We've got a rental firm that wants take-out robots to hire out to trade moulders with 100 to 200 tonne presses. It's the traversing kind that sits on the fixed platen, with one arm for the moulding and one for the runner of a three-plate mould. They want 300 a year. The units get moved from press to press, run three shifts in oily, dusty air, and are set up by whoever is on duty with ordinary hand tools. Price matters a lot: this is a plain workhorse at the lower end of the market.

The presses have four M16 threads on 360 x 136 mm in the top of the platen, with the pattern's centre 90 mm behind the mould face. There's 220 V single phase, air at 0.6 MPa and a EUROMAP 67 socket. The moulding arm carries 5 kg including the customer's suction tool, which bolts on with four M6 on 64 x 40 mm. The runner weighs up to 0.5 kg. Both arms must get 500 mm below the top of the platen. Mouldings sit up to 700 mm out from the fixed platen's face and need 100 mm of straight pull. Runners hang up to 300 mm out and need 50 mm. The moulding then goes down flat on a belt 1.3 m to the side of the mounting pattern's centre, and the runner gets dropped on the way.

Keep it under 1.7 m above the platen, because cranes pass over, and under 220 kg. The mould shouldn't stand open for the robot longer than 3 s, and a whole round should take 8 s at most. If power or air fails it must keep hold of the moulding, a raised arm must not fall, and the press must never be able to close on an arm.

---

## What the press dictates

Both arms dip into the open mould, pull toward the fixed platen, rise and travel sideways. Only time inside the mould costs production, so the vertical strokes must be fast. Three load cases size the machine:

- 5 kg on the moulding arm, 49 N.
- A moulding that sticks, which loads the tool with the full stripping pull.
- The loaded carriage, about 78 kg, at the far end of its travel.

## Main choices

| Question | Chosen | Rejected, and why |
|---|---|---|
| Arms under 1.7 m | Single-stage, 1,538 mm over the platen at the chain's top | Telescopic: lower, but each arm needs a second guide and a transmission, and the headroom is there |
| Sideways drive | Servo and belt | Air cylinder: the runner's drop point needs a stop in mid-travel. Ball screw: 1 m/s at 20 mm lead is 3,000 rpm, and a 20 mm screw 2 m long whirls below 1,000 |
| Other axes | Air cylinders | Servos: these axes only run between two set ends, so more drives would buy little |
| Beam | Closed tube | Open channel: with the same wall it is some 290 times softer in torsion |

## A beam that overhangs the press

The beam is a 120 x 100 x 6 tube, 2,140 mm long. The pedestal's outrigger supports it to 716 mm from the foot's centre. The arms travel out to 1,490 mm, so 774 mm overhangs. There 765 N bends the tube 0.15 mm (FL³/3EI, I = 3.87 x 10⁶ mm⁴). The arms and kick frame hang in front and twist it with about 250 N m, which moves the outer arm 0.3 mm. If support ended at the column's front, 208 mm out, the bending would be 4.5 times as much.

Flange and sole plate are cut with 2 mm to spare on their mating faces, which are milled after welding and stress relief. Bolting them together then doesn't bend the rail seats.

## Traverse

Two size 20 rails, 80 mm apart, carry four ball blocks. A 400 W servo drives a 20-tooth T10 pulley through a 10:1 gearhead. That gives 200 mm a turn, or 1 m/s at 3,000 rpm.

Two 70 mm idlers wrap the open belt 220 degrees round the pulley, which hangs behind the beam. The belt can therefore be changed with the drive in place. Jack screws in the end stops set its tension.

At full speed the carriage brings 39 J (½ x 78 x 1²), and a drive that still pushes adds up to 1,070 N over the buffer's travel. A buffer 25 mm long takes 44 J in 10 mm, but would face 50. So one of 25 x 40 mm stands at each end: it takes 65 J in 16 mm, and faces 39 + 1,070 x 0.016 = 56 J. It is no thicker, as the belt runs 1.4 mm beside it, and it pushes on the end stop with 8 kN, no more than the short one would.

## Kicks and lifts

Two slotted 40 x 90 profiles reach forward with the arms between them. Each slide is guided on both profiles, so neither arm hangs off one side. Shoulders on the carriage plate and end plate set the profiles' gap.

Each arm is a 30 x 36 extrusion with a size 15 rail. It runs through two blocks 78 mm apart, and its tubes run down inside it. A clamp on the rail lands on an absorber and sets the stroke with two M6 screws.

At full stroke, 247 N acts 998 mm below the lower block. The arm sees about 65 MPa without counting the rail, and the lower block about 3.4 kN. The tool gives way by about 15 mm, again without the rail's help.

| Axis | Needs | Has |
|---|---|---|
| Traverse | 780 N for 10 m/s² on 78 kg | 360 N rated, 1,070 N peak (1.27 or 3.8 N m x 10 x 0.9 / 31.8 mm) |
| Main lift, 32 x 700 | 118 N for about 12 kg | 415 N up |
| Sub lift, 25 x 750 | under 80 N | 247 N up |
| Kicks, bore 25 | stripping force, not known | 247 N back |
| Wrist, upright | 49 N times the load's distance | 14.5 N m, so 5 kg at 0.29 m from the pivot, at rest |
| Gripper | runner, 5 N | about 127 N at the tips, friction ignored |

A landing main arm brings 13.5 J of motion, 7.7 J of air push and 1.9 J of weight over 16 mm. That is 23 J of the absorber's 25.

## Wrist and runner gripper

A tandem cylinder, 32 x 30, turns the tool plate through a link and a 21.4 mm crank. The crank is set so that the lever is longer where it has to hold the load out in front: 16 mm upright against 11 mm level. One 32 mm piston would give about half the torque.

The gripper's cylinder draws a pin along slanted slots in two identical scissor jaws. The slots lean 18 degrees, which multiplies the force on the tails.

## Losing power, air or patience

- Vacuum and gripper take their air ahead of the dump valve and hold without current. The ejector's non-return valve keeps the vacuum if air fails.
- A sprung pin locks each raised arm. Its spring has it out by 0.23 MPa, while the loaded arm hangs on air down to 0.17 (118/415 x 0.6).
- Arm-up and zone switches release the press's closing permit through relays, not through software.

## Pieces

| Pieces | Material | Process, and what it asks |
|---|---|---|
| Pedestal, sole plate, beam | S235 | Laser or saw, weld, relieve, mill; stock on the mating faces |
| Covers, box, trays | DC01 | Laser and fold; no tools to pay for at 300 a year |
| Chain posts and shelves, hangers, tray arms, the box's stiffener | S235 | Laser and, but for the flat stiffener, fold |
| Carriage, slides, mounts, holders, cheeks | 6061-T6 | Milled; pockets with corner radii |
| Kick profiles, arms | 6063-T6 | Extruded; 600 arms use about 660 m of their own section a year |
| Stroke stops, catches, gripper jaws | C45 | Milled, nickel plated; stop jaw, catch and gripper jaw hardened |
| Idlers, axles, link, rod eye, plunger | C45 | Turned or milled, blackened |
| Wrist pin | 42CrMo4 | Turned, hardened, ground |
| Two circuit boards | FR4 | Etched and soldered |

Rails, belt, servo, gearhead, cylinders, valves, absorbers and chains are bought.

## Lines

Valves and an input/output board ride under the hood. The traverse chain then carries four lines: motor, encoder, bus and air. Each arm has one chain for its kick and one for its lift.

## Assembly and service

1. Bolt the beam to the pedestal and fit the rails and the electrical box.
2. Build the kick frame on the carriage plate, and set it on the blocks.
3. Lower in the drive, lay the belt and tension it.
4. Build each arm on its slide at the bench, and run it in from the open front.
5. Close the front with the end plate; fit valves, hood and chains.

An arm comes out the same way. Stops and absorbers are reset with hex keys and spanners.

## Check against the brief

| Target | Verdict |
|---|---|
| Four M16, 360 x 136, 90 mm behind the mould face | Met; the foot ends flush with the face |
| Tool on four M6, 64 x 40 | Met |
| 5 kg and 0.5 kg | Lifting force met. At rest the wrist holds 5 kg up to 0.29 m from its pivot, but only to 0.08 m if the lift starts with its full 415 N on 12 kg (14.5 / (5 x 415 / 12)). The start must be throttled to suit the load's distance; to be tested |
| 500 mm down | Met: 564 at the tool's centre, 609 at the jaw tips |
| Moulding 700 out, 100 pull | Reach met: 780 at the tool plate. The pull from 700 is 120 less the suction tool's depth, so it is missed with a tool deeper than 20, or with mouldings that sit nearer. The main kick must end further back, by the tool's depth less 20 and more for nearer mouldings; room to be worked out |
| Runner 300 out, 50 pull | Met at 300: reach 337, and 63 of pull. Missed for runners nearer than 287, which get less than 50. The sub kick must end further back, by what the nearest runner is short of 287. Its rear absorber is 38 mm short of the carriage plate, so runners nearer than 249 need that rearranged too |
| Belt at 1.3 m, moulding flat | Met: 1,490 mm, 90 degree wrist. One stroke stop serves mould and belt, so where the belt's height doesn't suit the depth in the mould, the arm needs a second stop, still to be drawn |
| Under 1.7 m | Met: 1,538 mm |
| Under 220 kg | About 170 kg estimated; to be weighed |
| Mould open 3 s, round 8 s | About 2.5 and 7.8 s planned for 500 mm of depth; to be tested |
| 220 V, 0.6 MPa | 220 V met: 3 A drawn, behind a 6 A breaker. The forces above assume the full 0.6 MPa at the cylinders; what regulator and hoses lose is to be measured |
| EUROMAP 67, press can't close on an arm | The signals are wired to a 26-pin socket on the box, and each robot comes with a lead from there to the press's EUROMAP 67 socket; the interlock is still to be tested. One arm-up or zone switch, or its relay, stuck on would let the press close, so each needs a second, monitored one |
| Holds moulding and raised arms on failure | To be tested |
| Three shifts, oil and dust | Wipers on the ball blocks; life to be tested. The box has a fan and open slots, so both its ends need filter mats |
| Set up with hand tools, moved between presses | Met for stops, absorbers and foot bolts. There are no lifting eyes, so each move needs slings; to be tested. Eyes must be added about the centre of gravity, still to be worked out, with locks for the carriage and for both kicks, which roll freely without air |
| 300 a year, low price | Processes suit the volume; not costed, which must come before release |

Weak spots I accept, save where a cure follows:

- A lift stopped in mid-stroke stands on trapped air. It must be let down by the valve's hand override before service. Each lift needs a spring-applied rail brake, released by air only once the cylinder bears the arm again, and by hand to let the arm down. With a hose off, the main one must hold 118 N of weight and 483 N of air; room to be worked out.
- The sub arm's last 11 mm of stroke would push its stop past the rail's end, so 739 of its 750 mm are usable.
- The gripper's teeth run along the pull, so a stuck runner is drawn by friction only. They must be cut across it.
- The main arm's lower absorber has under a tenth in hand, on an estimated 12 kg. Weight and landing speed must be measured, and a stronger absorber fitted if they come out higher.
- A buffer squeezed by 16 mm swells by some 4 mm all round and nudges the belt aside. The buffers are still to be tested at full speed with the drive pushing, and release waits for that too.

The model has none of these changes yet, and its release waits for all of them:

1. Draw and test brakes, eyes, filter mats, second arm-up and zone switches with their relays, the gripper's new teeth, and the locks for carriage and kicks.
2. Ask the buyer for tool depths, the load's distance from the wrist, stripping forces, belt heights and the nearest moulding and runner, then redraw both kicks, and draw the second stroke stop if belt heights call for it.

design.py (build123d, millimetres) builds the pieces and their assembly, and ends with product, the parts list, where each made piece names the folder of its shop programs. Its other words: bodies: what moves as one, the first standing still; joins: how the copies of a body hold; joints: a tree, each at 0 in the pose drawn; loops: pins that close a linkage; couples: gears, screws, belts and cables; cables: drawn only; order: each copy with the way it comes from, and how far; show: about six seconds of the product at work; stands: false if it is held, hung or bolted down; mounted: what a wall, door or bench holds; along: threaded on before the wire is fixed; edge: stands at a table's edge; part_of: the larger machine; yearly: how many are made in a year; spec: the ratings, loads, sizes and flows of such a product; drives: what moves each axis; tools: tool points with their payload; unit: two parts of one bought reducer or screw. Part 1 of 5:

FILE: design.py
"""Traversing two-arm take-out robot for an injection moulding machine: servo traverse; air kicks, lifts, wrist and gripper."""

import math
from collections import defaultdict, namedtuple
from contextlib import contextmanager
from functools import cache

from build123d import *


# A pair (a, b) gives the two limits of a size. A corner (u, v, r) of an outline has the radius r.


def both(size, centre=0):
    return centre - size, centre + size


def grid(us, vs):
    return [(u, v) for u in us for v in vs]


def row(count, pitch, centre=0):
    return [centre + (k - (count - 1) / 2) * pitch for k in range(count)]


# ---- Standard parts
PITCH = {3: 0.5, 4: 0.7, 5: 0.8, 6: 1, 8: 1.25, 10: 1.5, 16: 2}
CLEAR = {3: 3.4, 4: 4.5, 5: 5.5, 6: 6.6, 8: 9, 10: 11, 16: 17.5}
COUNTERBORE = {4: 8, 5: 10, 6: 11, 8: 15}
CAP_HEAD = {3: 5.5, 4: 7, 5: 8.5, 6: 10, 8: 13, 10: 16, 16: 24}  # ISO 4762
BUTTON_HEAD = {3: (5.7, 1.65), 4: (7.6, 2.2), 5: (9.5, 2.75), 6: (10.5, 3.3)}  # ISO 7380
PressNut = namedtuple("PressNut", "hole flats height grams")
PRESS_NUT, PRESS_COLLAR = {3: PressNut(4.5, 5.5, 3, 0.6), 4: PressNut(5.5, 7, 3.2, 0.9), 5: PressNut(6.5, 8, 4, 1.3)}, 1.8
SPACER_STUD = {3: 5, 5: 8}
Guide = namedtuple("Guide", "width height waist hole head sink top gap block_width length steel holes thread deep")
GUIDE_20 = Guide(20, 17.5, 14.6, 6, 9.5, 8.5, 30, 4.6, 44, 77.5, 50.5, grid(both(18), both(16)), 5, 6)
GUIDE_15 = Guide(15, 15, 11, 4.5, 7.5, 5.3, 28, 4.3, 34, 61.4, 39.4, grid(both(13), both(13)), 4, 5)
RAIL_PITCH = 60
Barrel = namedtuple("Barrel", "bore tube cap cap_length nose nose_pitch rod dead hose")
BORE_25 = Barrel(25, 26.5, 30, 17, 22, 1.5, 10, 64, 6)  # ISO 6432
BORE_32 = Barrel(32, 33.6, 37, 20, 24, 2, 12, 76, 8)
NOSE_LENGTH, ROD_STANDS, ROD_THREAD, ROD_THREAD_LENGTH, ROD_NUT = 22, 28, 10, 24, 5
NOSE_PLAY_D, NOSE_NUT = 0.5, 7
PORT, PORT_PITCH, SOCKET_HEIGHT, SOCKET_REACH = 9.73, 0.907, 13, 22  # G1/8, and the throttle's tube socket
REED = 6  # a reed switch's side
ABSORBER_THREAD, ABSORBER_PITCH, ABSORBER_LENGTH = 14, 1.5, 120
SWITCH_THREAD, SWITCH_PITCH = 12, 1
RUNNING, TIGHT = 0.05, 0.01  # an eye on a bought dowel; what an m6 dowel is over size
PRESS_STEEL, PRESS_ALUMINIUM = 0.01, 0.02  # a hole that holds a dowel is reamed so much under size
SLOT_OPEN, SLOT_LIP, SLOT_WIDE, SLOT_DEEP = 8.2, 4.5, 16, 12.2  # slot 8
BEARING_BORE, BEARING_RACE, BEARING_OUTSIDE, BEARING_WIDTH = 20, 27, 42, 12  # 6004
Link = namedtuple("Link", "name pitch height width radius leg screw")
WIDE_LINK, SLIM_LINK = Link("Wide chain", 38, 34, 52, 90, 8, 4), Link("Slim chain", 34, 28, 40, 95, 6, 3)
CHAIN_PLAY, CHAIN_SCREWS, CHAIN_PIN, CHAIN_CHEEK, BAR_GAPS = 3, grid((4,), both(9)), 8, 2.5, (3, 8)  # BAR_GAPS: from a pin to the outer and the inner cross bar
SKIN = 1.5  # sheet of the covers

# ---- Pedestal, from the middle of its foot
FOOT_X, FOOT_Y, FOOT_T, PLATEN_BOLT = both(210), both(90), 15, 35
PLATEN_Z = PLATEN_BOLT - FOOT_T  # the bolts go so far into the press
FOOT_BOLTS, FOOT_JACKS = grid(both(180), both(68)), grid(both(145), both(72))
PED_HALF, PED_T, PED_INSET = 46, 6, 4
PED_BACK, PED_FRONT, PED_NOSE, PED_TOP = -150, 208, 710, 278
PED_BELLY = [(PED_FRONT, FOOT_T), (PED_FRONT, 91, 50), (PED_NOSE, 208, 60), (PED_NOSE, PED_TOP)]
FLANGE_X, FLANGE_Y, FLANGE_T, SOLE_T = (-215, 716), both(70), 8, 10
FLANGE_BOLTS = grid(row(4, 275, 227), both(58))
FACING = 2  # stock on the mating faces of flange and sole plate, milled off after welding

# ---- Traverse beam, from the middle of its top
BEAM_HALF, BEAM_W, BEAM_H, BEAM_R = 1070, 120, 100, 10
BEAM_WALL = 6
BEAM_X, BEAM_Z = 738, PLATEN_Z + PED_TOP + FLANGE_T + SOLE_T + BEAM_H
BEAM_REAR = BEAM_W / 2
RAIL_Y, RAIL_LENGTH, SEAT_DEPTH, SEAT_HALF = 40, 1960, 1, 990
ANCHOR_X, ANCHOR_HALF, ANCHOR_BASE, ANCHOR_TOP, ANCHOR_SCREWS = 1044, 25, 12, 53, grid(both(12), (12,))
ANCHOR_TOE, ANCHOR_WASHER = 9.5, 1.6
END_STOP_X, END_STOP_Y, END_STOP_HALF, END_STOP_TOP, END_STOP_TOE, END_STOP_FOOT, END_STOP_SEAT = 1000, 3, 8, 48, 74, 24, 15.5
END_STOP_SCREWS = grid(row(3, 20, 42), (END_STOP_Y,))  # toward the beam's middle
JACK_SCREW, JACK_LENGTH, BUFFER_AT, BUFFER_D, BUFFER_LENGTH = (-17, 7), 35, (END_STOP_Y, 39), 25, 40
CAP_LAP, CAP_SCREWS = 36, grid((-18,), both(40))  # from the beam's end
CAP_HALF, CAP_BOTTOM = BEAM_W / 2 + 2, -BEAM_H - 2
CAP_LINE = [(140, CAP_BOTTOM), (140, -48, 40), (12, SKIN, 2 * SKIN), (-CAP_LAP, SKIN)]
HANGERS_X, HANGER_T, HANGER_UPPER, HANGER_LOWER = (-408, -22), 5, grid(both(15), (-30,)), grid(both(15), (-139,))
TRAY_X, TRAY_Y, TRAY_HALF, TRAY_FLOOR, TRAY_T, TRAY_CLAMP_X = (140, 1000), 146, 44, -86, 2, 160
TRAY_ARMS_X, TRAY_ARM_T, TRAY_ARM_SCREWS, TRAY_SCREWS = (300, 860), 4, grid(both(10), (-45,)), grid((0,), both(34, TRAY_Y))
FLAGS_X, FLAG_T, FLAG_SCREWS = both(950), 3, grid(both(10), (-25,))  # home and overrun, just beyond the range
ZONE_X, ZONE_HALF, ZONE_DROP, ZONE_T, ZONE_SCREWS = 320, 300, 10, 2, grid(row(4, 186), (-24,))  # where an arm may go down beside the press

# ---- Belt drive: T10 x 25 (ISO 17396); heights from the beam's top
# Pretension 950 N, and 1,870 N at the motor's peak, of 2,200 allowed. Twelve teeth in mesh bear 1,240 N. An idler on its back must be 60 across or more.
BELT_PITCH, BELT_Y, BELT_Z, BELT_BACK, BELT_LAND = 10, -12, (19, 44), 1.1, 0.9
BELT_WIDTH, BELT_TIP = BELT_Z[1] - BELT_Z[0], BELT_LAND + 2.5
BELT_TOOTH = [(-2.65, -BELT_LAND), (-1.75, -BELT_TIP), (1.75, -BELT_TIP), (2.65, -BELT_LAND)]
CLAMP_FACE, CLAMP_TEETH, CLAMP_SCREWS = BELT_Y - 10, 5, grid(both(15), both(16, sum(BELT_Z) / 2))
PULLEY_TEETH, IDLER_D, WRAP, BELT_SPAN, GEAR_RATIO = 20, 70, math.radians(110), 55, 10  # WRAP: to each side
PULLEY_R, IDLER_R = PULLEY_TEETH * BELT_PITCH / math.tau, IDLER_D / 2 + BELT_BACK
IDLER_X, IDLER_Y = (PULLEY_R + IDLER_R) * math.sin(WRAP) + BELT_SPAN * math.cos(WRAP), BELT_Y + IDLER_R
PULLEY_Y = IDLER_Y - (PULLEY_R + IDLER_R) * math.cos(WRAP) + BELT_SPAN * math.sin(WRAP)
BELT_TAKEN = (PULLEY_R + IDLER_R) * WRAP + BELT_SPAN - IDLER_X  # what each half of the wrap adds to the length

# ---- Electrical box, from the middle of its underside
BOX_AT, BOX_X, BOX_Y, BOX_H, BOX_T = (530, 180, PLATEN_Z + 103), 260, 100, 165, 2
STIFFENER_H, STIFFENER_T = 60, 5
LID_SCREWS = grid(both(BOX_X - 14), both(70))
LIP_SCREWS = [(x - BOX_X, y) for x, y in LID_SCREWS if x > 0]
FAN_Z, COWL_HALF, COWL_DEPTH, COWL_Z = 110, 40, 45, (62, 158)
FAN_SCREWS, COWL_SCREWS = grid(both(25), both(25, FAN_Z)), grid(both(52), (72, 148))
GLAND_AT, PENDANT_AT, PRESS_AT, PANEL_THREAD, PRESS_THREAD, PANEL_PLAY = (-10, 37), (38, 37), (0, 45), 20, 28, 0.5
CABLE_GLAND, CABLE_GLANDS = 16, {"motor": (-84, 104), "encoder": (-52, 82), "bus": (-20, 45)}  # in the back wall
WIRE_GLAND, WIRE_GLANDS = 12, {"air": (-52, 45), "earth": (214, 25)}
Module = namedtuple("Module", "x y length width height")
MODULES = {"Servo drive": Module(95, 66, 160, 45, 140), "Power supply": Module(95, -70, 159, 30, 97), "Breaker": Module(165, 18, 80, 36, 70),
           "Mains filter": Module(165, -26, 64, 36, 30), "Contactor": Module(35, 0, 77, 45, 85), "Safety relay": Module(30, -39, 99, 23, 100)}
RESISTOR = Module(-165, 128, 100, 30, 18)  # on the back wall
CONTROLLER_X, CONTROLLER_SIZE, IO_BOARD_SIZE, BOARD_T, BOARD_MARGIN, STANDOFF = -150, (160, 160), (150, 90), 1.6, 5, 8
CONTROLLER_PLUGS = {"safety relay": (58, -50), "24 V": (68, -36), "fan": (68, -22), "contactor": (66, -9), "bus": (62, 9), "pendant": (60, 21), "drive": (56, 35), "air": (66, 50),
                    "press": (-48, 5), "press safety": (-48, -35)}
DRIVE_HEADER_H = 12  # Phoenix MSTBVA
TERMINAL_H, TERMINAL_BLOCKS = 5, {"Power supply": "Supply terminals", "Mains filter": "Filter terminals"}  # on the metal-cased units
EARTH_AT, EARTH_BAR_H, EARTH_WAYS, LID_EARTH, BEAM_EARTH = (228, -62), 7, (24, 17, 10, -10, -17, -24), (190, -78), (28, -80)
REGULATOR_X, REGULATOR_SCREWS, AIR_SWITCH_AT, AIR_OUTLET = 85, grid(both(14), (115,)), (36, 22, 97), 64

# ---- Carriage, from the top of its plate over the beam's centre line
CAR_X, CAR_T = 210, 20
CAR_Z = BEAM_Z - SEAT_DEPTH + GUIDE_20.top + CAR_T
FRAME_HALF, CAR_Y = 190, (-125, 62)
CAR_LAND, CAR_BAY, TUNNEL_Y, TUNNEL_ROOF = 5, 83, (-17.5, -7.5), -3.5  # the land between the kick profiles, the idlers' bay and the belt's way
CAR_BLOCKS = grid(both(122), both(RAIL_Y))
CAR_BLOCK_SCREWS = [(x + u, y + v) for x, y in CAR_BLOCKS for u, v in GUIDE_20.holes]
KICK_W, KICK_H, KICK_Y, KICK_SLOT = 40, 90, (-958, CAR_Y[1]), 20
KICK_X, KICK_INSIDE = FRAME_HALF - KICK_W / 2, FRAME_HALF - KICK_W
KICK_BOLTS = grid(both(KICK_X), (-108, -76, -40, 42))
KICK_RAIL_Y, KICK_RAIL_LENGTH, NUT_STRIP, END_PLATE_T = -540, 820, (13, 6), 12
END_PLATE_SCREWS, END_PLATE_LAND, KICK_PORT_DEPTH = grid(both(KICK_X), both(KICK_SLOT)), 3, 22
NOSE_LAP, NOSE_KNEE, NOSE_TIP, NOSE_TIP_HALF, NOSE_TAPER = 21, -14, -80, 16, 12  # kick cap, from the profiles' ends
NOSE_HALF_X, NOSE_HALF_Z, NOSE_PLAY, NOSE_SCREWS = FRAME_HALF + 2, KICK_H / 2 + SKIN, 0.5, grid(both(KICK_X), (11,))
BRACKET_T, BRACKET_HALF, BRACKET_REAR, BRACKET_SCREWS = 15, 58, round(PULLEY_Y) + 50, grid(both(60), (-32,)) + grid(both(122), (8, 40))  # motor bracket
BRACKET_TOP = CAR_LAND + BRACKET_T
MOTOR_SIDE, MOTOR_PILOT, MOTOR_SHAFT, SERVO_LENGTH = 60, 50, 14, 125
GEARHEAD_SIDE, GEARHEAD_PILOT, GEARHEAD_LENGTH, OUTPUT_SHAFT, OUTPUT_Z = 90, 80, 105, 22, (-48, -12)
KEY, KEY_LENGTH, KEY_SEAT = 6, 32, OUTPUT_SHAFT / 2 - 3.5  # DIN 6885
PULLEY_HUB, SET_SCREW_Z, HUB_SCREW = 48, 32, (11, 90)  # the screws: in the pulley, and across the gearhead's clamping hub
MOTOR_SCREWS, GEARHEAD_SCREWS = (grid(both(circle / math.sqrt(8)), both(circle / math.sqrt(8))) for circle in (70, 100))  # by their pitch circles
IDLER_Z, IDLER_LIP, IDLER_SEAT, BEARINGS_Z = (-31, -2.5), 37, BEARING_OUTSIDE - 0.02, both(BEARING_WIDTH, -16.5)  # the seat is N7
AXLE_COLLAR, AXLE_SPIGOT, AXLE_THREAD, AXLE_Z, AXLE_WASHER = 40, 17, 16, (-31.3, 41), 3
AXLE_RELIEF, CIRCLIP_GROOVE = (13, (BRACKET_TOP - 3, BRACKET_TOP + 2)), (19, (BEARINGS_Z[0] - 1.3, BEARINGS_Z[0]))  # DIN 76 and DIN 471
HOOD_HALF, HOOD_SKIRT, HOOD_STEP, HOOD_LEDGE = KICK_INSIDE + 18, 18, 66, 90
HOOD_LINE = [(275, HOOD_SKIRT), (275, 326, 70), (-58, 326, 60), (-110, KICK_H + 1)]
HOOD_SCREWS, HOOD_CHAIN_SCREWS, HOOD_NOTCH = grid((-7, 243), (102,)), grid((144, 180), (102,)), both(36, TRAY_Y)
GAUGE_AT, GAUGE_CUT, BUTTON_AT, BUZZER_AT = (29, 223), 15.2, (-2, 243), (73, 225)
VALVE_TRAY_T, VALVE_FLOOR, VALVE_TRAY_SCREWS = 3, 23, grid((-10, 45), (KICK_H / 2 + KICK_SLOT,))
MANIFOLD_AT, MANIFOLD_H, VALVE_PITCH, VALVE_H, VALVE_SCREWS = (165, 170), 22, 19, 27, [(-22, -5), (22, 5)]
MANIFOLD_SCREWS, VALVE_OUTLETS, GRIP_INLET = grid(both(18), both(84)), [(-9, -4.5), (9, 4.5)], 57
DUMP_Y, DUMP_PORTS, DUMP_BRANCH, DUMP_SCREWS = 196, 14, 28, [(-12, -20), (12, 20)]
EJECTOR, IO_BOARD_AT = Module(105, 226, 56, 18, 40), (170, 175)
BLOW_OFF_PORT = (EJECTOR.x - EJECTOR.width / 2, EJECTOR.y + 6, VALVE_FLOOR + 22)
COIL_PLUGS = grid(row(13, -9.5), (-36,))
CARRIAGE_PLUGS = {"main": (-52, 36), "sub": (-29, 36), "bus": (-6, 36), "home": (12, 36), "zone": (24, 36), "overrun": (36, 36), "gauge": (48, 36), "button": (59, 36),
                  "dump": (-67, -27)}
HOME_SWITCH_X, HOME_SWITCH_OUT, HOME_BRACKET_Z, HOME_BRACKET_T, HOME_THREAD, HOME_BRACKET_SCREWS = 175, 19, -26, 3, 8.5, grid(both(8), (-8,))
ZONE_SWITCH_OUT, SWITCH_NOSE = 41, 24
TRAVERSE_CHAIN_Z, CHAIN_BRACKET_T = 67, 3
KICK_TRAY_X, KICK_TRAY_Y, KICK_TRAY_SCREWS = (-333, -FRAME_HALF), (-930, 60), grid(row(4, 310, -435), (KICK_H / 2 - KICK_SLOT,))

# ---- Slides and arms, from the arm's centre line at the middle of the kick frame's height
Arm = namedtuple("Arm", "name y top stop barrel stroke seat kick kick_stroke lane clamp kick_links kick_end kick_ties lift_links ties")
MAIN = Arm("main", -664, 980, 663, BORE_32, 700, 80, (-35, 165), 250, -231, -30, 14, 67, (-234, -157, -84), 33, (115, 122, 255, 262, 409, 416, 555, 562, 724, 731))
SUB = Arm("sub", -327, 950, 641, BORE_25, 750, 10, (0, 100), 150, -293, -50, 18, 279, (-120,), 32, (117, 266, 273, 390, 397, 534, 682))
SLIDE_Z = CAR_Z + KICK_H / 2
ARM_X, ARM_Y, ARM_WALL, ARM_LOW, ARM_PORTS, ARM_PORT_DEPTH = 15, 18, 3, -136, grid(both(8), (-7,)), 18
ARM_WINDOWS = (-100, -270)  # tube windows: the lower from the slide, the upper from the arm's top
SLIDE_HALF, SLIDE_TOP = KICK_INSIDE - GUIDE_15.top, 50
SLIDE_BACK = -ARM_Y - GUIDE_15.top
SLIDE_FRONT = SLIDE_BACK - 15
CHEEK_T, CHEEK_SEAT, CHEEK_END = 12, SLIDE_BACK - 2, 84
CHEEK_X = SLIDE_HALF - CHEEK_T / 2
CHEEK_SCREWS_Z, KICK_BLOCKS_Y, LIFT_BLOCKS_Z = (KICK_SLOT, -8, -30), (-14, 52), (18, -60)
KICK_BLOCK_SCREWS = [(y + u, KICK_SLOT + v) for y in KICK_BLOCKS_Y for u, v in GUIDE_15.holes]
LIFT_BLOCK_SCREWS = [(u, z + v) for z in LIFT_BLOCKS_Z for u, v in GUIDE_15.holes]
LIFT_X, BLOCK_Z, MOUNT_HALF, MOUNT_POCKET, MOUNT_WEB, MOUNT_SIDE_HOLES = 60, (-10, 80), 26, 22, 12, grid((-32, 4), (62,))
LIFT_PORT_TURN = 180  # the lower port, from the upper one
LIFT_MOUNT_SCREWS = grid(both(13, LIFT_X), (2, 38))
DOWN_ABSORBER_Y, DOWN_ABSORBER_TIP, ABSORBER_BLOCK_SCREWS = -45, 175, grid(both(18), (SLIDE_FRONT + 7.5,))
LOCK_X, LOCK_Z, LOCK_LEG, LOCK_SHELF, LOCK_STROKE, UP_SWITCH_Z, UP_ABSORBER_Y = -42, -141, 6, (-85, -65), 10, -117, 6
LOCK_BACK, LOCK_TOP, LOCK_SCREWS = 20, -30, grid(both(7, LOCK_X), (-77, -42))
LOCK_HALF, LOCK_BODY, LOCK_PILOT, LOCK_BOLTS = 14, 34, 13, grid(both(10), both(10))
SENSOR_BOX_AT, SENSOR_SOCKETS_X, SENSOR_SOCKETS_Z = (-62, 0), 20, row(4, -13)
SENSOR_BOX_SCREWS = grid((SENSOR_BOX_AT[0],), both(24, SENSOR_BOX_AT[1]))
STOP_H, STOP_Y, STOP_HALF, STOP_SCREWS = 36, (-55, -ARM_Y - 4), 20, grid((-39,), (8, 28))
STOP_HEEL, STOP_SEAT = 5, STOP_HALF - 3  # the jaw rocks on the heel; the screws' heads bear on the seat
KICK_AXIS, ANGLE, EAR_Y, ANGLE_SCREWS_Y = 72, (60, 40, 6), 8, (-35, -12)  # the kick cylinders' height, and their brackets
ANGLE_X = (SLIDE_HALF - CHEEK_T, KICK_X + 18)
HOLDER_T, HOLDER_BASE, HOLDER_SCREWS, KICK_SPARE, FLOATING_LENGTH = 10, 8, grid((0,), both(16)), 5, 66
STOP_OFF, STOP_DROP, STOP_OUT, STRIKER_Y, STRIKER_T = 14, 22, 45, both(15, 29), 24  # the kick absorbers lie inside the frame, off its lower slots
STRIKER_SCREWS = grid(both(7, sum(STRIKER_Y) / 2), (-KICK_SLOT - STOP_DROP,))
LIFT_CHAIN_Y, LIFT_CHAIN_Z, LIFT_CHAIN_DROP = 45, 235, 160
LIFT_CHAIN_X = ARM_X - CHAIN_PLAY - SLIM_LINK.height / 2 - 2 * SLIM_LINK.radius
POST_X, POST_Y, POST_T, POST_SCREWS_Y = LIFT_CHAIN_X - SLIM_LINK.height / 2, both(37, LIFT_CHAIN_Y), 5, (26, 52)
KICK_CHAIN_Y, KICK_CHAIN_Z, SHELF_T, SHELF_SCREWS = -22, 167, 3, grid(both(22, LIFT_CHAIN_Y), (204,))
KICK_TRAY_FLOOR = KICK_H / 2 + KICK_CHAIN_Z - 2 * WIDE_LINK.radius - WIDE_LINK.height / 2 - CHAIN_PLAY
VANE_T, VANE_SCREWS = 2, grid((9,), (-140, -215))  # the arm's chain plate, from the arm's top
VANE_TIE_Z = -169
VANE_TIE = [(VANE_T + 0.1, -4.9, 0.3), (VANE_T + 0.1, 4.9, 0.3), (-1, 4.9, 3), (-24, 11, 3), (-24, -11, 3), (-1, -4.9, 3)]  # round the web between its slots, and the tubes

# ---- Wrist and gripper, from the underside of the arm's foot
ARM_FOOT_T, ARM_FOOT_X, ARM_FOOT_Y, TOOL_SCREWS = 12, (-62, 76), (-24, 20), grid(both(22), (8,))
CATCH_T, CATCH_LIP, CATCH_FACE, CATCH_SCREWS = 6, -36, 24, grid(both(6, LOCK_X), (-10,))
RAMP_DEPTH, RAMP_ANGLE = 11, 25
HEAD_H, HEAD_SCREWS, VACUUM_PORT = 37, grid(both(15), (-15,)) + [(0, 15)], (-24, -27)
WRIST_HALF, WRIST_LENGTH, WRIST_STROKE, WRIST_CHEEK_T = 22, 110, 30, 8
WRIST_PISTONS = (-131, -84)  # their middles, with the rod out
WRIST_CHEEK_SCREWS, WRIST_PORTS, THROTTLE_Z = grid(both(17), (-56, -108)), grid(both(8), (-128,)), -80
ELBOW_D, ELBOW_HEIGHT = 9.6, 14
WRIST_TIE = [(x * ELBOW_D / 2, y * (WRIST_PORTS[1][0] + ELBOW_D / 2), ELBOW_D / 2 - 0.1) for x, y in ((1, -1), (1, 1), (-1, 1), (-1, -1))]  # round both elbows
PIVOT, PIVOT_D, BUSH_D, PIN_D, LINK_LENGTH = (-13, -210), 10, 12, 6, 32
CRANK_R, CRANK_DIP = 21.4, math.radians(33)  # the lever is long where the tool stands upright
CRANK = (PIVOT[0] + CRANK_R * math.cos(CRANK_DIP), PIVOT[1] - CRANK_R * math.sin(CRANK_DIP))
KNUCKLE = (0, CRANK[1] + math.sqrt(LINK_LENGTH**2 - CRANK[0] ** 2))
EYE_D, EYE_T, EYE_REACH, EYE_STUD, EYE_RELIEF = 12, 8, 9, (8, 11), (6.2, 2.5)
FLIP_HALF, FLIP_T, FLIP_FACE, FLIP_Z, FLIP_TOE, FLIP_LUGS = 40, 8, -28, (-38, 35), 24, (12, WRIST_HALF - 0.1)  # from the pivot
FLIP_HOLES = grid(both(32), both(20, 4))
WRIST_OUTSIDE, WRIST_PIN_D = WRIST_HALF + WRIST_CHEEK_T, PIVOT_D - 0.03
PIVOT_HALF, CLIP_GROOVE = WRIST_OUTSIDE + 3.5, (8, 1.1)  # DIN 6799
MOUNT_T, MOUNT_H, STEM_X, STEM_Y, STEM_LENGTH = 14, 39, 24, 13, 67
STEM_SCREWS, FORK_SCREWS, GRIP_PORTS = grid(both(9), (-3,)), grid(both(18), (0,)), [(-17, -52), (17, -52)]
FORK_TOP, FORK_ROOF, FORK_LOW, JAW_Z = -MOUNT_H - STEM_LENGTH, -120, -171, -164
JAW_T, JAW_REACH, JAW_PIN_D, CAM_PIN_D, CAM_HIGH, GRIP_STROKE, JAW_SWING = 6, 48, 5, 4, 25, 10, 13
JAW_EYE = JAW_PIN_D + 0.1  # leaves room for what quenching moves
CAM_LOW = (-(CAM_HIGH - GRIP_STROKE) * math.sin(math.radians(-JAW_SWING)), (CAM_HIGH - GRIP_STROKE) * math.cos(math.radians(JAW_SWING)))
PLUNGER_D, PLUNGER_Z, PLUNGER_ROOF, JAW_GAP = 20, (-6, 28), 17, 2 * JAW_T + 0.3  # from its cross pin

TRAVERSE_RANGE = (-220, 1280)
ADD, CUT, KEEP = Mode.ADD, Mode.SUBTRACT, Mode.INTERSECT


# ======== Features. Points across X are (y, z), across Y (x, z), across Z (x, y).


def across(axis, level):
    return {"X": Plane.YZ.offset(level), "Y": Plane.XZ.offset(-level), "Z": Plane.XY.offset(level)}[axis]


def shifted(points, du=0, dv=0):
    return [(u + du, v + dv, *radius) for u, v, *radius in points]


def oblong(us, vs, radius=0):
    return [(us[0], vs[0], radius), (us[1], vs[0], radius), (us[1], vs[1], radius), (us[0], vs[1], radius)]


def symmetric(half):
    return [*half, *((-u, *rest) for u, *rest in reversed(half))]


def outline(corners):
    with BuildSketch() as sketch:
        with BuildLine():
            Polyline(*(corner[:2] for corner in corners), close=True)
        make_face()
        for radius in sorted({corner[2] for corner in corners if corner[2:] and corner[2]}):
            fillet([v for v in sketch.vertices() if any(c[2:] == (radius,) and math.dist(c[:2], (v.X, v.Y)) < 1e-4 for c in corners)], radius)
    return sketch.sketch


def prism(axis, corners, limits, mode=ADD):
    """An outline, extruded along an axis between two limits."""
    extrude(across(axis, sum(limits) / 2) * outline(corners), abs(limits[1] - limits[0]) / 2, both=True, mode=mode)


def slab(xs, ys, zs, mode=ADD):
    with Locations((sum(xs) / 2, sum(ys) / 2, sum(zs) / 2)):
        Box(*(abs(b - a) for a, b in (xs, ys, zs)), mode=mode)


def rounds(axis, points, d, limits, mode=ADD):
    with Locations(across(axis, sum(limits) / 2)), Locations(*points):
        Cylinder(d / 2, abs(limits[1] - limits[0]), mode=mode)


def holes(axis, points, d, limits):
    rounds(axis, points, d, limits, CUT)


def disc(d, limits, mode=ADD):
    rounds("Z", [(0, 0)], d, limits, mode)


def tapped(axis, points, size, face, depth):
    """Blind threads from a face; the core hole goes three pitches deeper."""
    holes(axis, points, size, (face, face + depth))
    holes(axis, points, round(size - PITCH[size], 1), (face, face + depth + math.copysign(3 * PITCH[size], depth)))


def lead_in(axis, points, d, face, depth):
    """A 45 degree chamfer at the mouth of bores."""
    radii = (d / 2 + abs(depth), d / 2)[:: 1 if (depth > 0) == (axis != "Y") else -1]
    with Locations(across(axis, face + depth / 2)), Locations(*points):
        Cone(*radii, abs(depth), mode=CUT)


def reamed(axis, points, d, limits):
    """Through holes H7, with a lead-in at each end."""
    holes(axis, points, d, limits)
    lead_in(axis, points, d, min(limits), 0.3)
    lead_in(axis, points, d, max(limits), -0.3)


def slots(axis, points, length, width, limits, angle=0):
    with BuildSketch(across(axis, sum(limits) / 2)) as sketch, Locations(*points):
        SlotOverall(length, width, rotation=angle)
    extrude(sketch.sketch, abs(limits[1] - limits[0]) / 2, both=True, mode=CUT)


def hexagon(flats, limits, mode=ADD):
    with BuildSketch(Plane.XY.offset(limits[0])) as sketch:
        RegularPolygon(flats / 2, 6, major_radius=False)
    extrude(sketch.sketch, limits[1] - limits[0], mode=mode)


def turned(profile):
    """A profile of (radius, z), revolved about Z."""
    revolve(Plane.XZ * outline([(0, profile[0][1]), *profile, (0, profile[-1][1])]), Axis.Z)


def beside(line, gap):
    """The line that runs at a distance to the left of an open line with round corners."""
    ways = [(Vector(b[:2]) - Vector(a[:2])).normalized() for a, b in zip(line, line[1:])]
    result = []
    for corner, before, after in zip(line, ways[:1] + ways, ways + ways[-1:]):
        mitre = Vector(0, 0, 1).cross(before + after) * (gap / (1 + before.dot(after)))
        result.append((corner[0] + mitre.X, corner[1] + mitre.Y, *(r - math.copysign(1, before.cross(after).Z) * gap for r in corner[2:])))
    return result


def bent(axis, line, thickness, limits):
    """Bent sheet: the line is one face, and the metal lies to its left."""
    prism(axis, [*line, *reversed(beside(line, thickness))], limits)


def trough(limits, floor, top, thickness):
    return [(limits[0], top), (limits[0], floor, 2 * thickness), (limits[1], floor, 2 * thickness), (limits[1], top)]


def rail_holes(length):
    return row((length - 20) // RAIL_PITCH + 1, RAIL_PITCH)


def board_holes(size):
    rows = 2 + size[1] // 150
    return grid(both(size[0] / 2 - BOARD_MARGIN), row(rows, (size[1] - 2 * BOARD_MARGIN) / (rows - 1)))


def lug_holes(module):
    return grid(both(module.length / 2 + 6), (0,))


def tied_at(barrel):
    """From a cylinder's axis to the middle of the hose that is tied to it."""
    return (barrel.tube + barrel.hose) / 2 + 0.6


def clip_screws(link):
    return both((link.width + link.leg) / 2)


# ======== Pedestal and beam


def make_pedestal_foot():
    with BuildPart() as foot:
        prism("Z", oblong(FOOT_X, FOOT_Y, 4), (0, FOOT_T))
        holes("Z", FOOT_BOLTS, CLEAR[16], (0, FOOT_T))
        holes("Z", FOOT_JACKS, 10, (0, FOOT_T))  # M10, for levelling screws
    return foot.part


def make_pedestal_side():
    with BuildPart() as side:
        prism("Y", [(PED_BACK, FOOT_T), *PED_BELLY, (PED_BACK, PED_TOP)], both(PED_T / 2))
    return side.part


def make_pedestal_belly():
    with BuildPart() as belly:
        bent("Y", beside(PED_BELLY, PED_INSET), PED_T, both(PED_HALF - PED_T))
    return belly.part


def make_pedestal_back():
    with BuildPart() as back:
        slab((0, PED_T), both(PED_HALF - PED_T), (FOOT_T, PED_TOP))
        holes("X", [(0, 2 * FOOT_T + 10)], 12, (0, PED_T))  # vents the welded hollow
    return back.part


def make_pedestal_flange(stock=0):
    with BuildPart() as flange:
        prism("Z", oblong(FLANGE_X, FLANGE_Y, 6), (0, FLANGE_T + stock))
        holes("Z", FLANGE_BOLTS, CLEAR[10], (0, FLANGE_T + stock))
    return flange.part


def make_sole_plate(stock=0):
    with BuildPart() as sole:
        prism("Z", oblong(FLANGE_X, FLANGE_Y, 6), (-stock, SOLE_T))
        holes("Z", FLANGE_BOLTS, 10, (-stock, SOLE_T))
    return sole.part


def make_traverse_beam():
    top, rear = (0, -BEAM_WALL), (BEAM_REAR, BEAM_REAR - BEAM_WALL)
    with BuildPart() as beam:
        with BuildSketch(Plane.YZ), Locations((0, -BEAM_H / 2)):
            RectangleRounded(BEAM_W, BEAM_H, BEAM_R)
            RectangleRounded(BEAM_W - 2 * BEAM_WALL, BEAM_H - 2 * BEAM_WALL, BEAM_R - BEAM_WALL, mode=CUT)
        extrude(amount=BEAM_HALF, both=True)
        for side in (-1, 1):
            shoulder = side * (RAIL_Y - GUIDE_20.width / 2)  # each rail lies against it
            prism("Z", oblong(both(SEAT_HALF), (shoulder, side * BEAM_W), 9), (0, -SEAT_DEPTH), CUT)
            holes("Z", shifted(ANCHOR_SCREWS, side * ANCHOR_X), 6, top)
            holes("Z", [(side * (END_STOP_X - x), y) for x, y in END_STOP_SCREWS], 8, top)
            holes("Z", [(side * (BEAM_HALF + x), y) for x, y in CAP_SCREWS], 4, top)
        holes("Z", grid(rail_holes(RAIL_LENGTH), both(RAIL_Y)), 5, top)
        for places, pattern, size in ((HANGERS_X, HANGER_UPPER, 6), (TRAY_ARMS_X, TRAY_ARM_SCREWS, 6), (FLAGS_X, FLAG_SCREWS, 4), ([ZONE_X], ZONE_SCREWS, 4)):
            holes("Y", [point for x in places for point in shifted(pattern, x)], size, rear)
        holes("Y", [BEAM_EARTH], 4, rear)
    return beam.part


def make_beam_cap_trough():
    with BuildPart() as cap:
        bent("X", trough(both(CAP_HALF), CAP_BOTTOM, SKIN, SKIN), SKIN, (-CAP_LAP, CAP_LINE[0][0]))
        prism("Y", [*CAP_LINE, (-CAP_LAP, CAP_BOTTOM)], both(CAP_HALF), KEEP)
    return cap.part


def make_beam_cap_top():
    with BuildPart() as cap:
        bent("Y", [(CAP_LINE[0][0], CAP_BOTTOM + 2 * SKIN), *CAP_LINE[1:]], SKIN, both(CAP_HALF - SKIN))
        prism("Z", oblong((-2 * CAP_LAP, 5), both(29), 3), (0, SKIN), CUT)  # clears the belt anchor
        holes("Z", CAP_SCREWS, CLEAR[4], (0, SKIN))
    return cap.part


def make_belt_anchor():
    face = BELT_Y + BELT_BACK
    with BuildPart() as anchor:
        prism("X", [(face, 0), (28, 0), (28, ANCHOR_BASE), (0, ANCHOR_BASE), (0, ANCHOR_TOP), (face, ANCHOR_TOP)], both(ANCHOR_HALF))
        slab(both(ANCHOR_HALF), (CLAMP_FACE, face), (0, ANCHOR_TOE))  # the jack screw bears on this toe, under the belt
        slots("Z", ANCHOR_SCREWS, 16, CLEAR[6], (0, ANCHOR_BASE))  # travel for tensioning
        holes("Y", CLAMP_SCREWS, 5, (face, 0))
    return anchor.part


def make_belt_clamp():
    land, height = BELT_Y - BELT_LAND, (ANCHOR_TOE + 0.5, ANCHOR_TOP)
    with BuildPart() as clamp:
        slab(both(ANCHOR_HALF), (CLAMP_FACE, land), height)
        for x in row(CLAMP_TEETH, BELT_PITCH):  # grooves for the teeth
            slab(both(2.75, x), (land - 2.7, land), height, CUT)
        holes("Y", CLAMP_SCREWS, CLEAR[5], (CLAMP_FACE, land))
    return clamp.part


def make_end_stop():
    """The carriage at full speed, with the drive still pushing, brings 56 J, and the buffer then pushes with 8 kN; the long foot makes that 2.6 kN on a screw."""
    jacks = grid(both(JACK_SCREW[0] - END_STOP_Y), JACK_SCREW[1:])  # the front one serves, at either end of the beam
    bolts = [(-x, 0) for x, _ in END_STOP_SCREWS]
    with BuildPart() as stop:
        slab((-END_STOP_TOE, END_STOP_HALF), both(11), (0, END_STOP_FOOT))
        slab(both(END_STOP_HALF), both(11), (0, END_STOP_TOP))
        ear = [(END_STOP_HALF, 25.5), (-END_STOP_HALF, 25.5), (-END_STOP_HALF, 11, 6.5), (-END_STOP_TOE, 11)]
        prism("Z", [*ear, *((x, -y, *r) for x, y, *r in reversed(ear))], (0, 2 * JACK_SCREW[1]))
        holes("Z", bolts, CLEAR[8], (0, END_STOP_FOOT))
        holes("Z", bolts, COUNTERBORE[8], (END_STOP_SEAT, END_STOP_FOOT))
        holes("X", [*jacks, (0, BUFFER_AT[1])], 6, both(END_STOP_HALF))
    return stop.part


def make_switch_flag():
    with BuildPart() as flag:
        bent("X", [(32, 0), (0, 0, 2 * FLAG_T), (0, -35)], FLAG_T, both(18))
        holes("Y", FLAG_SCREWS, CLEAR[4], (0, FLAG_T))
    return flag.part


def make_zone_flag():
    with BuildPart() as flag:
        bent("X", [(ZONE_SWITCH_OUT + 10, -ZONE_DROP), (0, -ZONE_DROP, 2 * ZONE_T), (0, -31)], ZONE_T, both(ZONE_HALF))
        holes("Y", ZONE_SCREWS, CLEAR[4], (0, ZONE_T))
    return flag.part


def make_tray_arm():
    low = TRAY_FLOOR - TRAY_ARM_T
    with BuildPart() as arm:
        bent("X", [(BEAM_REAR, -32), (BEAM_REAR, low, 2 * TRAY_ARM_T), (TRAY_Y + TRAY_HALF, low)], TRAY_ARM_T, both(20))
        holes("Y", TRAY_ARM_SCREWS, CLEAR[6], (BEAM_REAR, BEAM_REAR + TRAY_ARM_T))
        holes("Z", TRAY_SCREWS, 4, (low, TRAY_FLOOR))
    return arm.part


def make_traverse_tray():
    clip = chain_clip_place(TRAVERSE_CHAIN).position.X - BEAM_X
    with BuildPart() as tray:
        bent("X", trough(both(TRAY_HALF, TRAY_Y), TRAY_FLOOR, TRAY_FLOOR + 25, TRAY_T), TRAY_T, TRAY_X)
        fixings = [point for x in TRAY_ARMS_X for point in shifted(TRAY_SCREWS, x)] + shifted(grid((clip, TRAY_CLAMP_X), clip_screws(WIDE_LINK)), 0, TRAY_Y)
        holes("Z", fixings, CLEAR[4], (TRAY_FLOOR, TRAY_FLOOR + TRAY_T))
    return tray.part


# ======== Electrical box


def make_box_hanger():
    low = BOX_AT[1] - BOX_Y - HANGER_T
    with BuildPart() as hanger:
        bent("X", [(BEAM_REAR, -15), (BEAM_REAR, -58, 2 * HANGER_T + 1), (low, -100, HANGER_T + 1), (low, -150)], HANGER_T, both(30))
        holes("Y", HANGER_UPPER, CLEAR[6], (BEAM_REAR, BEAM_REAR + HANGER_T))
        holes("Y", HANGER_LOWER, 5, (low, low + HANGER_T))
    return hanger.part


def floor_screws():
    return [EARTH_AT, *(point for module in MODULES.values() for point in shifted(lug_holes(module), module.x, module.y))]


def hanger_screws():
    return [point for x in HANGERS_X for point in shifted(HANGER_LOWER, x + BEAM_X - BOX_AT[0], BEAM_Z - BOX_AT[2])]


def make_box_body():
    with BuildPart() as box:
        bent("X", [(-BOX_Y, BOX_H), (-BOX_Y, 0, 2 * BOX_T), (BOX_Y - BOX_T, 0)], BOX_T, both(BOX_X))
        holes("Y", hanger_screws(), CLEAR[5], (-BOX_Y, BOX_T - BOX_Y))
        holes("Z", floor_screws(), PRESS_NUT[4].hole, (0, BOX_T))
        holes("Z", shifted(board_holes(CONTROLLER_SIZE), CONTROLLER_X), PRESS_NUT[3].hole, (0, BOX_T))
    return box.part


def make_box_stiffener():
    """Lies inside the front wall, under the lips of both ends, and carries the box to its hangers."""
    top = BOX_H - BOX_T
    with BuildPart() as stiffener:
        prism("Y", oblong(both(BOX_X - BOX_T), (top - STIFFENER_H, top), 3), (0, STIFFENER_T))
        holes("Y", hanger_screws(), CLEAR[5], (0, STIFFENER_T))
    return stiffener.part


def make_box_back():
    with BuildPart() as back:
        slab(both(BOX_X), (-BOX_T, 0), (0, BOX_H))
        holes("Y", shifted(REGULATOR_SCREWS, REGULATOR_X), CLEAR[4], (-BOX_T, 0))
        holes("Y", shifted(lug_holes(RESISTOR), RESISTOR.x, RESISTOR.y), PRESS_NUT[4].hole, (-BOX_T, 0))
        holes("Y", CABLE_GLANDS.values(), CABLE_GLAND + PANEL_PLAY, (-BOX_T, 0))
        holes("Y", WIRE_GLANDS.values(), WIRE_GLAND + PANEL_PLAY, (-BOX_T, 0))
    return back.part


def box_end():
    """An end wall, its outside on x = 0, with a lip for the lid."""
    inside = BOX_Y - BOX_T
    bent("Y", [(0, BOX_T), (0, BOX_H, 2 * BOX_T), (-22, BOX_H)], BOX_T, both(inside))
    prism("X", symmetric([(inside, BOX_T, BOX_T + 0.5), (inside, BOX_H)]), (-22, 0), KEEP)
    holes("Z", LIP_SCREWS, PRESS_NUT[4].hole, (BOX_H - BOX_T, BOX_H))


def make_box_fan_end():
    with BuildPart() as end:
        box_end()
        for z, length in zip(row(5, 10, FAN_Z), (38, 52, 56, 52, 38)):  # finger guard
            slots("X", [(0, z)], length, 7, (-BOX_T, 0))
        holes("X", FAN_SCREWS + COWL_SCREWS, PRESS_NUT[4].hole, (-BOX_T, 0))
        holes("X", [GLAND_AT, PENDANT_AT], PANEL_THREAD + PANEL_PLAY, (-BOX_T, 0))
    return end.part


def make_box_vent_end():
    with BuildPart() as end:
        box_end()
        slots("X", grid(both(36), row(6, 11, FAN_Z)), 60, 5, (-BOX_T, 0))
        holes("X", [PRESS_AT], PRESS_THREAD + PANEL_PLAY, (-BOX_T, 0))
    return end.part


def make_box_lid():
    with BuildPart() as lid:
        prism("Z", oblong(both(BOX_X), both(BOX_Y - 0.5), 3), (0, BOX_T))
        holes("Z", LID_SCREWS, CLEAR[4], (0, BOX_T))
        holes("Z", [LID_EARTH], PRESS_NUT[4].hole, (0, BOX_T))
    return lid.part


def make_fan_cowl():
    with BuildPart() as cowl:
        half = [(0, 60), (0, COWL_HALF, 2 * SKIN), (COWL_DEPTH, COWL_HALF, SKIN)]
        bent("Z", [*half, *((x, -y, *r) for x, y, *r in reversed(half))], SKIN, COWL_Z)
        holes("X", COWL_SCREWS, CLEAR[4], (0, SKIN))
    return cowl.part


def bare_board(size):
    with BuildPart() as board:
        with BuildSketch():
            Rectangle(*size)
            with Locations(*board_holes(size)):
                Circle(1.6, mode=CUT)
        extrude(amount=BOARD_T)
    return board.part


def make_controller_board():
    return bare_board(CONTROLLER_SIZE)


def make_carriage_board():
    return bare_board(IO_BOARD_SIZE)


# ======== Carriage and kick frame


def make_carriage_plate():
    through = (-CAR_T, CAR_LAND)
    with BuildPart() as plate:
        prism("Z", symmetric([(FRAME_HALF, CAR_Y[0], 2), (FRAME_HALF, CAR_Y[1], 2), (CAR_BAY, CAR_Y[1], 2), (CAR_BAY, TUNNEL_Y[0] - 2.5, 9)]), through)  # the bay is open to the rear
        for side in (-1, 1):  # each kick profile is pushed against its shoulder
            slab((side * KICK_INSIDE, side * FRAME_HALF), CAR_Y, (0, CAR_LAND), CUT)
        slab(both(FRAME_HALF), TUNNEL_Y, (-CAR_T, TUNNEL_ROOF), CUT)
        holes("Z", CAR_BLOCK_SCREWS, CLEAR[5], through)
        holes("Z", CAR_BLOCK_SCREWS, COUNTERBORE[5], (-9, CAR_LAND))
        holes("Z", KICK_BOLTS, CLEAR[8], through)
        holes("Z", KICK_BOLTS, COUNTERBORE[8], (-CAR_T, -9))
        holes("Z", BRACKET_SCREWS, 6, through)
        tapped("Y", [point for x in both(HOME_SWITCH_X) for point in shifted(HOME_BRACKET_SCREWS, x)], 4, CAR_Y[1], -HOME_THREAD)
    return plate.part


def make_motor_bracket():
    through = (CAR_LAND, BRACKET_TOP)
    with BuildPart() as bracket:
        prism("Z", symmetric([(70, -42, 8), (132, -4, 8), (132, 52, 8), (BRACKET_HALF, 52, 12), (BRACKET_HALF, BRACKET_REAR, 12)]), through)
        reamed("Z", [(0, PULLEY_Y)], GEARHEAD_PILOT, through)
        reamed("Z", grid(both(IDLER_X), (IDLER_Y,)), AXLE_SPIGOT, through)
        holes("Z", shifted(GEARHEAD_SCREWS, 0, PULLEY_Y), 6, through)
        holes("Z", BRACKET_SCREWS, CLEAR[6], through)
    return bracket.part


def idler_profiles():
    """The outside and the bore, from below. The lip rests on the upper bearing."""
    (low, high), roller, seat = IDLER_Z, IDLER_D / 2, IDLER_SEAT / 2
    return ([(roller - 0.5, low), (roller, low + 0.5), (roller, high)],
            [(seat + 0.5, low), (seat, low + 0.5), (seat, BEARINGS_Z[1]), (IDLER_LIP / 2, BEARINGS_Z[1]), (IDLER_LIP / 2, high)])


def make_idler():
    """The belt runs over the middle of its two 6004 bearings: 0.8 kN on each, and 1.6 at the peak, of 5 static."""
    outside, bore = idler_profiles()
    with BuildPart() as idler:
        revolve(Plane.XZ * outline([*outside, *reversed(bore)]), Axis.Z)
    return idler.part


def axle_profiles():
    """The journal's end and the threaded end, each from its tip to the collar."""
    (low, high), journal, collar, spigot, stud = AXLE_Z, BEARING_BORE / 2, AXLE_COLLAR / 2, (AXLE_SPIGOT - 0.04) / 2, AXLE_THREAD / 2
    under, neck = IDLER_Z[1] + 1, AXLE_RELIEF[1][0]
    return ([(journal - 0.4, low), (journal, low + 0.4), (journal, BEARINGS_Z[1]), (journal + 2.5, BEARINGS_Z[1]), (journal + 2.5, under), (collar, under)],
            [(stud - 1.5, high), (stud, high - 1.5), (stud, neck), (spigot, neck - 0.5), (spigot, CAR_LAND), (collar, CAR_LAND)])


def make_idler_axle():
    lower, upper = axle_profiles()
    with BuildPart() as axle:
        turned([*lower, *reversed(upper)])
        for d, limits in (CIRCLIP_GROOVE, AXLE_RELIEF):
            disc(AXLE_COLLAR, limits, CUT)
            disc(d, limits)
    return axle.part


def kick_section():
    """40 x 90, with six slots of size 8 and two screw ports."""
    slot = symmetric([(SLOT_OPEN / 2, 1), (SLOT_OPEN / 2, -SLOT_LIP), (SLOT_WIDE / 2, -SLOT_LIP), (SLOT_WIDE / 2, 1.5 - SLOT_DEEP), (SLOT_WIDE / 2 - 1.5, -SLOT_DEEP)])
    mouths = [Location((s * KICK_W / 2, z), -90 * s) for s in (-1, 1) for z in both(KICK_SLOT)] + [Location((0, KICK_H / 2), 0), Location((0, -KICK_H / 2), 180)]
    with BuildSketch() as section:
        RectangleRounded(KICK_W, KICK_H, 3)
        with Locations(*mouths):
            Polygon(*reversed(slot), align=None, mode=CUT)
        RectangleRounded(KICK_W - 7, 17, 2, mode=CUT)
        with Locations(*grid(both(14), both(36.5))):
            RectangleRounded(6, 10, 1, mode=CUT)
        with Locations(*grid((0,), both(KICK_SLOT))):
            Circle(3.4, mode=CUT)
    return section.sketch


def make_kick_profile():
    with BuildPart() as profile:
        extrude(across("Y", KICK_Y[1]) * kick_section(), KICK_Y[1] - KICK_Y[0], dir=(0, -1, 0))
        holes("Y", grid((0,), both(KICK_SLOT)), 8, (KICK_Y[0], KICK_Y[0] + KICK_PORT_DEPTH))
    return profile.part


def make_nut_strip():
    with BuildPart() as strip:
        Box(KICK_RAIL_LENGTH, *NUT_STRIP)
        holes("Z", grid(rail_holes(KICK_RAIL_LENGTH), (0,)), 4, both(NUT_STRIP[1] / 2))
    return strip.part


def make_kick_end_plate():
    with BuildPart() as plate:
        prism("Y", oblong(both(FRAME_HALF - 2), both(KICK_H / 2 - 2), 3), (-END_PLATE_T, 0))
        slab(both(KICK_INSIDE), (0, END_PLATE_LAND), both(KICK_H / 2 - 2))  # sets the gap between the profiles
        holes("Y", END_PLATE_SCREWS, CLEAR[8], (-END_PLATE_T, 0))
    return plate.part


def nose_side_line():
    half = [(NOSE_LAP, NOSE_HALF_Z), (NOSE_KNEE, NOSE_HALF_Z, 2 * SKIN), (NOSE_TIP, NOSE_TIP_HALF, 2 * SKIN)]
    return [*shifted(half, 0, NOSE_PLAY), *((y, -z, *r) for y, z, *r in reversed(half))]


def nose_plan_line():
    return [(NOSE_HALF_X - NOSE_TAPER, NOSE_TIP), (NOSE_HALF_X, NOSE_KNEE, 2 * SKIN), (NOSE_HALF_X, NOSE_LAP)]


def make_kick_cap():
    tip, knee, lap = beside(nose_plan_line(), SKIN)
    with BuildPart() as cap:
        bent("X", nose_side_line(), SKIN, both(NOSE_HALF_X))
        prism("Z", symmetric([(tip[0], NOSE_TIP), (tip[0], NOSE_TIP + 2), (knee[0] - 0.3, NOSE_KNEE - 1), (knee[0] - 0.3, NOSE_KNEE + 1), (knee[0], NOSE_KNEE + 2), lap]), both(KICK_H), KEEP)
        holes("Z", NOSE_SCREWS, CLEAR[6], (-NOSE_HALF_Z, 0))
    return cap.part

def make_kick_cap_side():
    with BuildPart() as side:
        bent("Z", nose_plan_line(), SKIN, both(KICK_H))
        prism("X", [corner[:2] for corner in shifted(nose_side_line(), 0, -NOSE_PLAY / 2)], (0, 2 * NOSE_HALF_X), KEEP)
    return side.part


def tray_window(grow):
    return oblong((HOOD_NOTCH[0] - grow, HOOD_NOTCH[1] + grow), (36 - grow, 88 + grow), 6 + grow)


def valve_floor_screws():
    return shifted(DUMP_SCREWS, 0, DUMP_Y) + [(EJECTOR.x, EJECTOR.y + u) for u, _ in lug_holes(EJECTOR)]


def valve_wall_screws():
    return shifted([(v, u) for u, v in MANIFOLD_SCREWS], *MANIFOLD_AT)


def make_valve_tray():
    under, wall = VALVE_FLOOR - VALVE_TRAY_T, (KICK_INSIDE - VALVE_TRAY_T, KICK_INSIDE)
    side = [(HOOD_STEP, under), (270, under), (270, 228, 10), (HOOD_STEP, 228, 10), (HOOD_STEP, 114), (-24, 114, 6), (-24, 50, 6), (HOOD_STEP, 50)]
    with BuildPart() as tray:
        bent("Y", trough(both(KICK_INSIDE), under, 228, VALVE_TRAY_T), VALVE_TRAY_T, (-24, 270))
        prism("X", side, both(KICK_INSIDE), KEEP)
        prism("Z", oblong(both(HOOD_LEDGE), (260, HOOD_LINE[0][0] + 4), 3), (under, VALVE_FLOOR))  # the hood's back stands on this ledge
        prism("Z", oblong(both(BRACKET_HALF + 5), (0, BRACKET_REAR + 5), 10), (under, VALVE_FLOOR), CUT)  # clears the drive
        holes("X", valve_wall_screws(), PRESS_NUT[4].hole, (-wall[1], -wall[0]))
        prism("X", tray_window(0), both(KICK_INSIDE), CUT)
        holes("X", VALVE_TRAY_SCREWS, CLEAR[6], both(KICK_INSIDE))
        holes("X", HOOD_SCREWS, PRESS_NUT[5].hole, both(KICK_INSIDE))
        holes("X", HOOD_CHAIN_SCREWS, PRESS_NUT[5].hole, wall)
        holes("X", shifted(board_holes(IO_BOARD_SIZE), *IO_BOARD_AT), 3, wall)
        holes("Z", valve_floor_screws(), PRESS_NUT[4].hole, (under, VALVE_FLOOR))
    return tray.part


def make_hood_top():
    with BuildPart() as hood:
        bent("X", HOOD_LINE, SKIN, both(HOOD_HALF))
        slab(both(HOOD_LEDGE + 0.5), both(2 * SKIN, HOOD_LINE[0][0]), (HOOD_SKIRT, VALVE_FLOOR), CUT)  # sits over the valve tray's ledge
    return hood.part


def hood_side():
    prism("X", [*HOOD_LINE, (HOOD_LINE[-1][0], KICK_H), (HOOD_STEP, KICK_H), (HOOD_STEP, HOOD_SKIRT)], (0, SKIN))  # stands on the kick profile
    prism("X", oblong(HOOD_NOTCH, (0, 86), 4), (0, SKIN), CUT)
    holes("X", HOOD_SCREWS, CLEAR[5], (0, SKIN))


def make_hood_far_side():
    with BuildPart() as side:
        hood_side()
    return side.part


def make_hood_near_side():
    with BuildPart() as side:
        hood_side()
        holes("X", HOOD_CHAIN_SCREWS, CLEAR[5], (0, SKIN))
        slab((0, SKIN), both(GAUGE_CUT, GAUGE_AT[0]), both(GAUGE_CUT, GAUGE_AT[1]), CUT)
        holes("X", [BUTTON_AT], 12.2, (0, SKIN))
        cross = {point for step in row(5, 5) for point in ((step, 0), (0, step))}  # lets the buzzer's sound out
        holes("X", shifted(sorted(cross), *BUZZER_AT), 2.8, (0, SKIN))
    return side.part


def make_chain_bracket():
    face, under = HOOD_HALF + SKIN, TRAVERSE_CHAIN_Z + WIDE_LINK.height / 2
    with BuildPart() as bracket:
        bent("Y", [(face, 116), (face, under, 2 * CHAIN_BRACKET_T), (FRAME_HALF + 20, under)], CHAIN_BRACKET_T, (TRAY_Y - 24, TRAY_Y + 46))
        holes("X", HOOD_CHAIN_SCREWS, CLEAR[5], (face, face + CHAIN_BRACKET_T))
        holes("Z", shifted(CHAIN_SCREWS, FRAME_HALF, TRAY_Y), CLEAR[4], (under, under + CHAIN_BRACKET_T))
    return bracket.part


def make_switch_bracket():
    with BuildPart() as bracket:
        bent("X", [(0, -1), (0, HOME_BRACKET_Z, 2 * HOME_BRACKET_T), (ZONE_SWITCH_OUT + 12, HOME_BRACKET_Z)], HOME_BRACKET_T, both(14))
        holes("Y", HOME_BRACKET_SCREWS, CLEAR[4], (0, HOME_BRACKET_T))
        holes("Z", grid((0,), (HOME_SWITCH_OUT, ZONE_SWITCH_OUT)), SWITCH_THREAD, (HOME_BRACKET_Z, HOME_BRACKET_Z + HOME_BRACKET_T))
    return bracket.part


def make_kick_tray():
    under = KICK_TRAY_FLOOR - SKIN
    with BuildPart() as tray:
        bent("Y", trough(KICK_TRAY_X, under, 40, SKIN), SKIN, KICK_TRAY_Y)
        holes("X", KICK_TRAY_SCREWS, CLEAR[6], (-FRAME_HALF - SKIN, -FRAME_HALF))
        holes("X", KICK_TRAY_SCREWS, 14, (KICK_TRAY_X[0], KICK_TRAY_X[0] + SKIN))  # for the driver
        for arm in (MAIN, SUB):
            holes("Z", shifted(grid(clip_screws(WIDE_LINK), (arm.clamp, chain_clip_place(kick_chain(arm)).position.Y)), arm.lane), CLEAR[4], (under, KICK_TRAY_FLOOR))
    return tray.part


def kick_post(bore):
    """A T that is clamped anywhere along a slot of the kick profile."""
    height = KICK_AXIS - KICK_H / 2
    with BuildPart() as post:
        slab(both(14), both(HOLDER_T / 2), (0, height + 13))
        slab(both(14), both(24), (0, HOLDER_BASE))
        holes("Z", HOLDER_SCREWS, CLEAR[6], (0, HOLDER_BASE))
        holes("Y", [(0, height)], bore, both(HOLDER_T / 2))
    return post.part


def make_rod_anchor():
    return kick_post(CLEAR[ROD_THREAD])


def make_absorber_post():
    return kick_post(ABSORBER_THREAD)


def make_absorber_holder():
    lug, end = HOLDER_T / 2, STOP_DROP + 12
    with BuildPart() as holder:
        prism("Z", [(-8, -24, 2), (7, -24, 2), (7, -lug, 4), (end, -lug), (end, lug), (7, lug, 4), (7, 24, 2), (-8, 24, 2)], (0, HOLDER_BASE))
        slab((-8, end), both(lug), (0, STOP_OFF + 12))
        holes("Z", HOLDER_SCREWS, CLEAR[6], (0, HOLDER_BASE))
        holes("Y", [(STOP_DROP, STOP_OFF)], ABSORBER_THREAD, both(lug))
    return holder.part
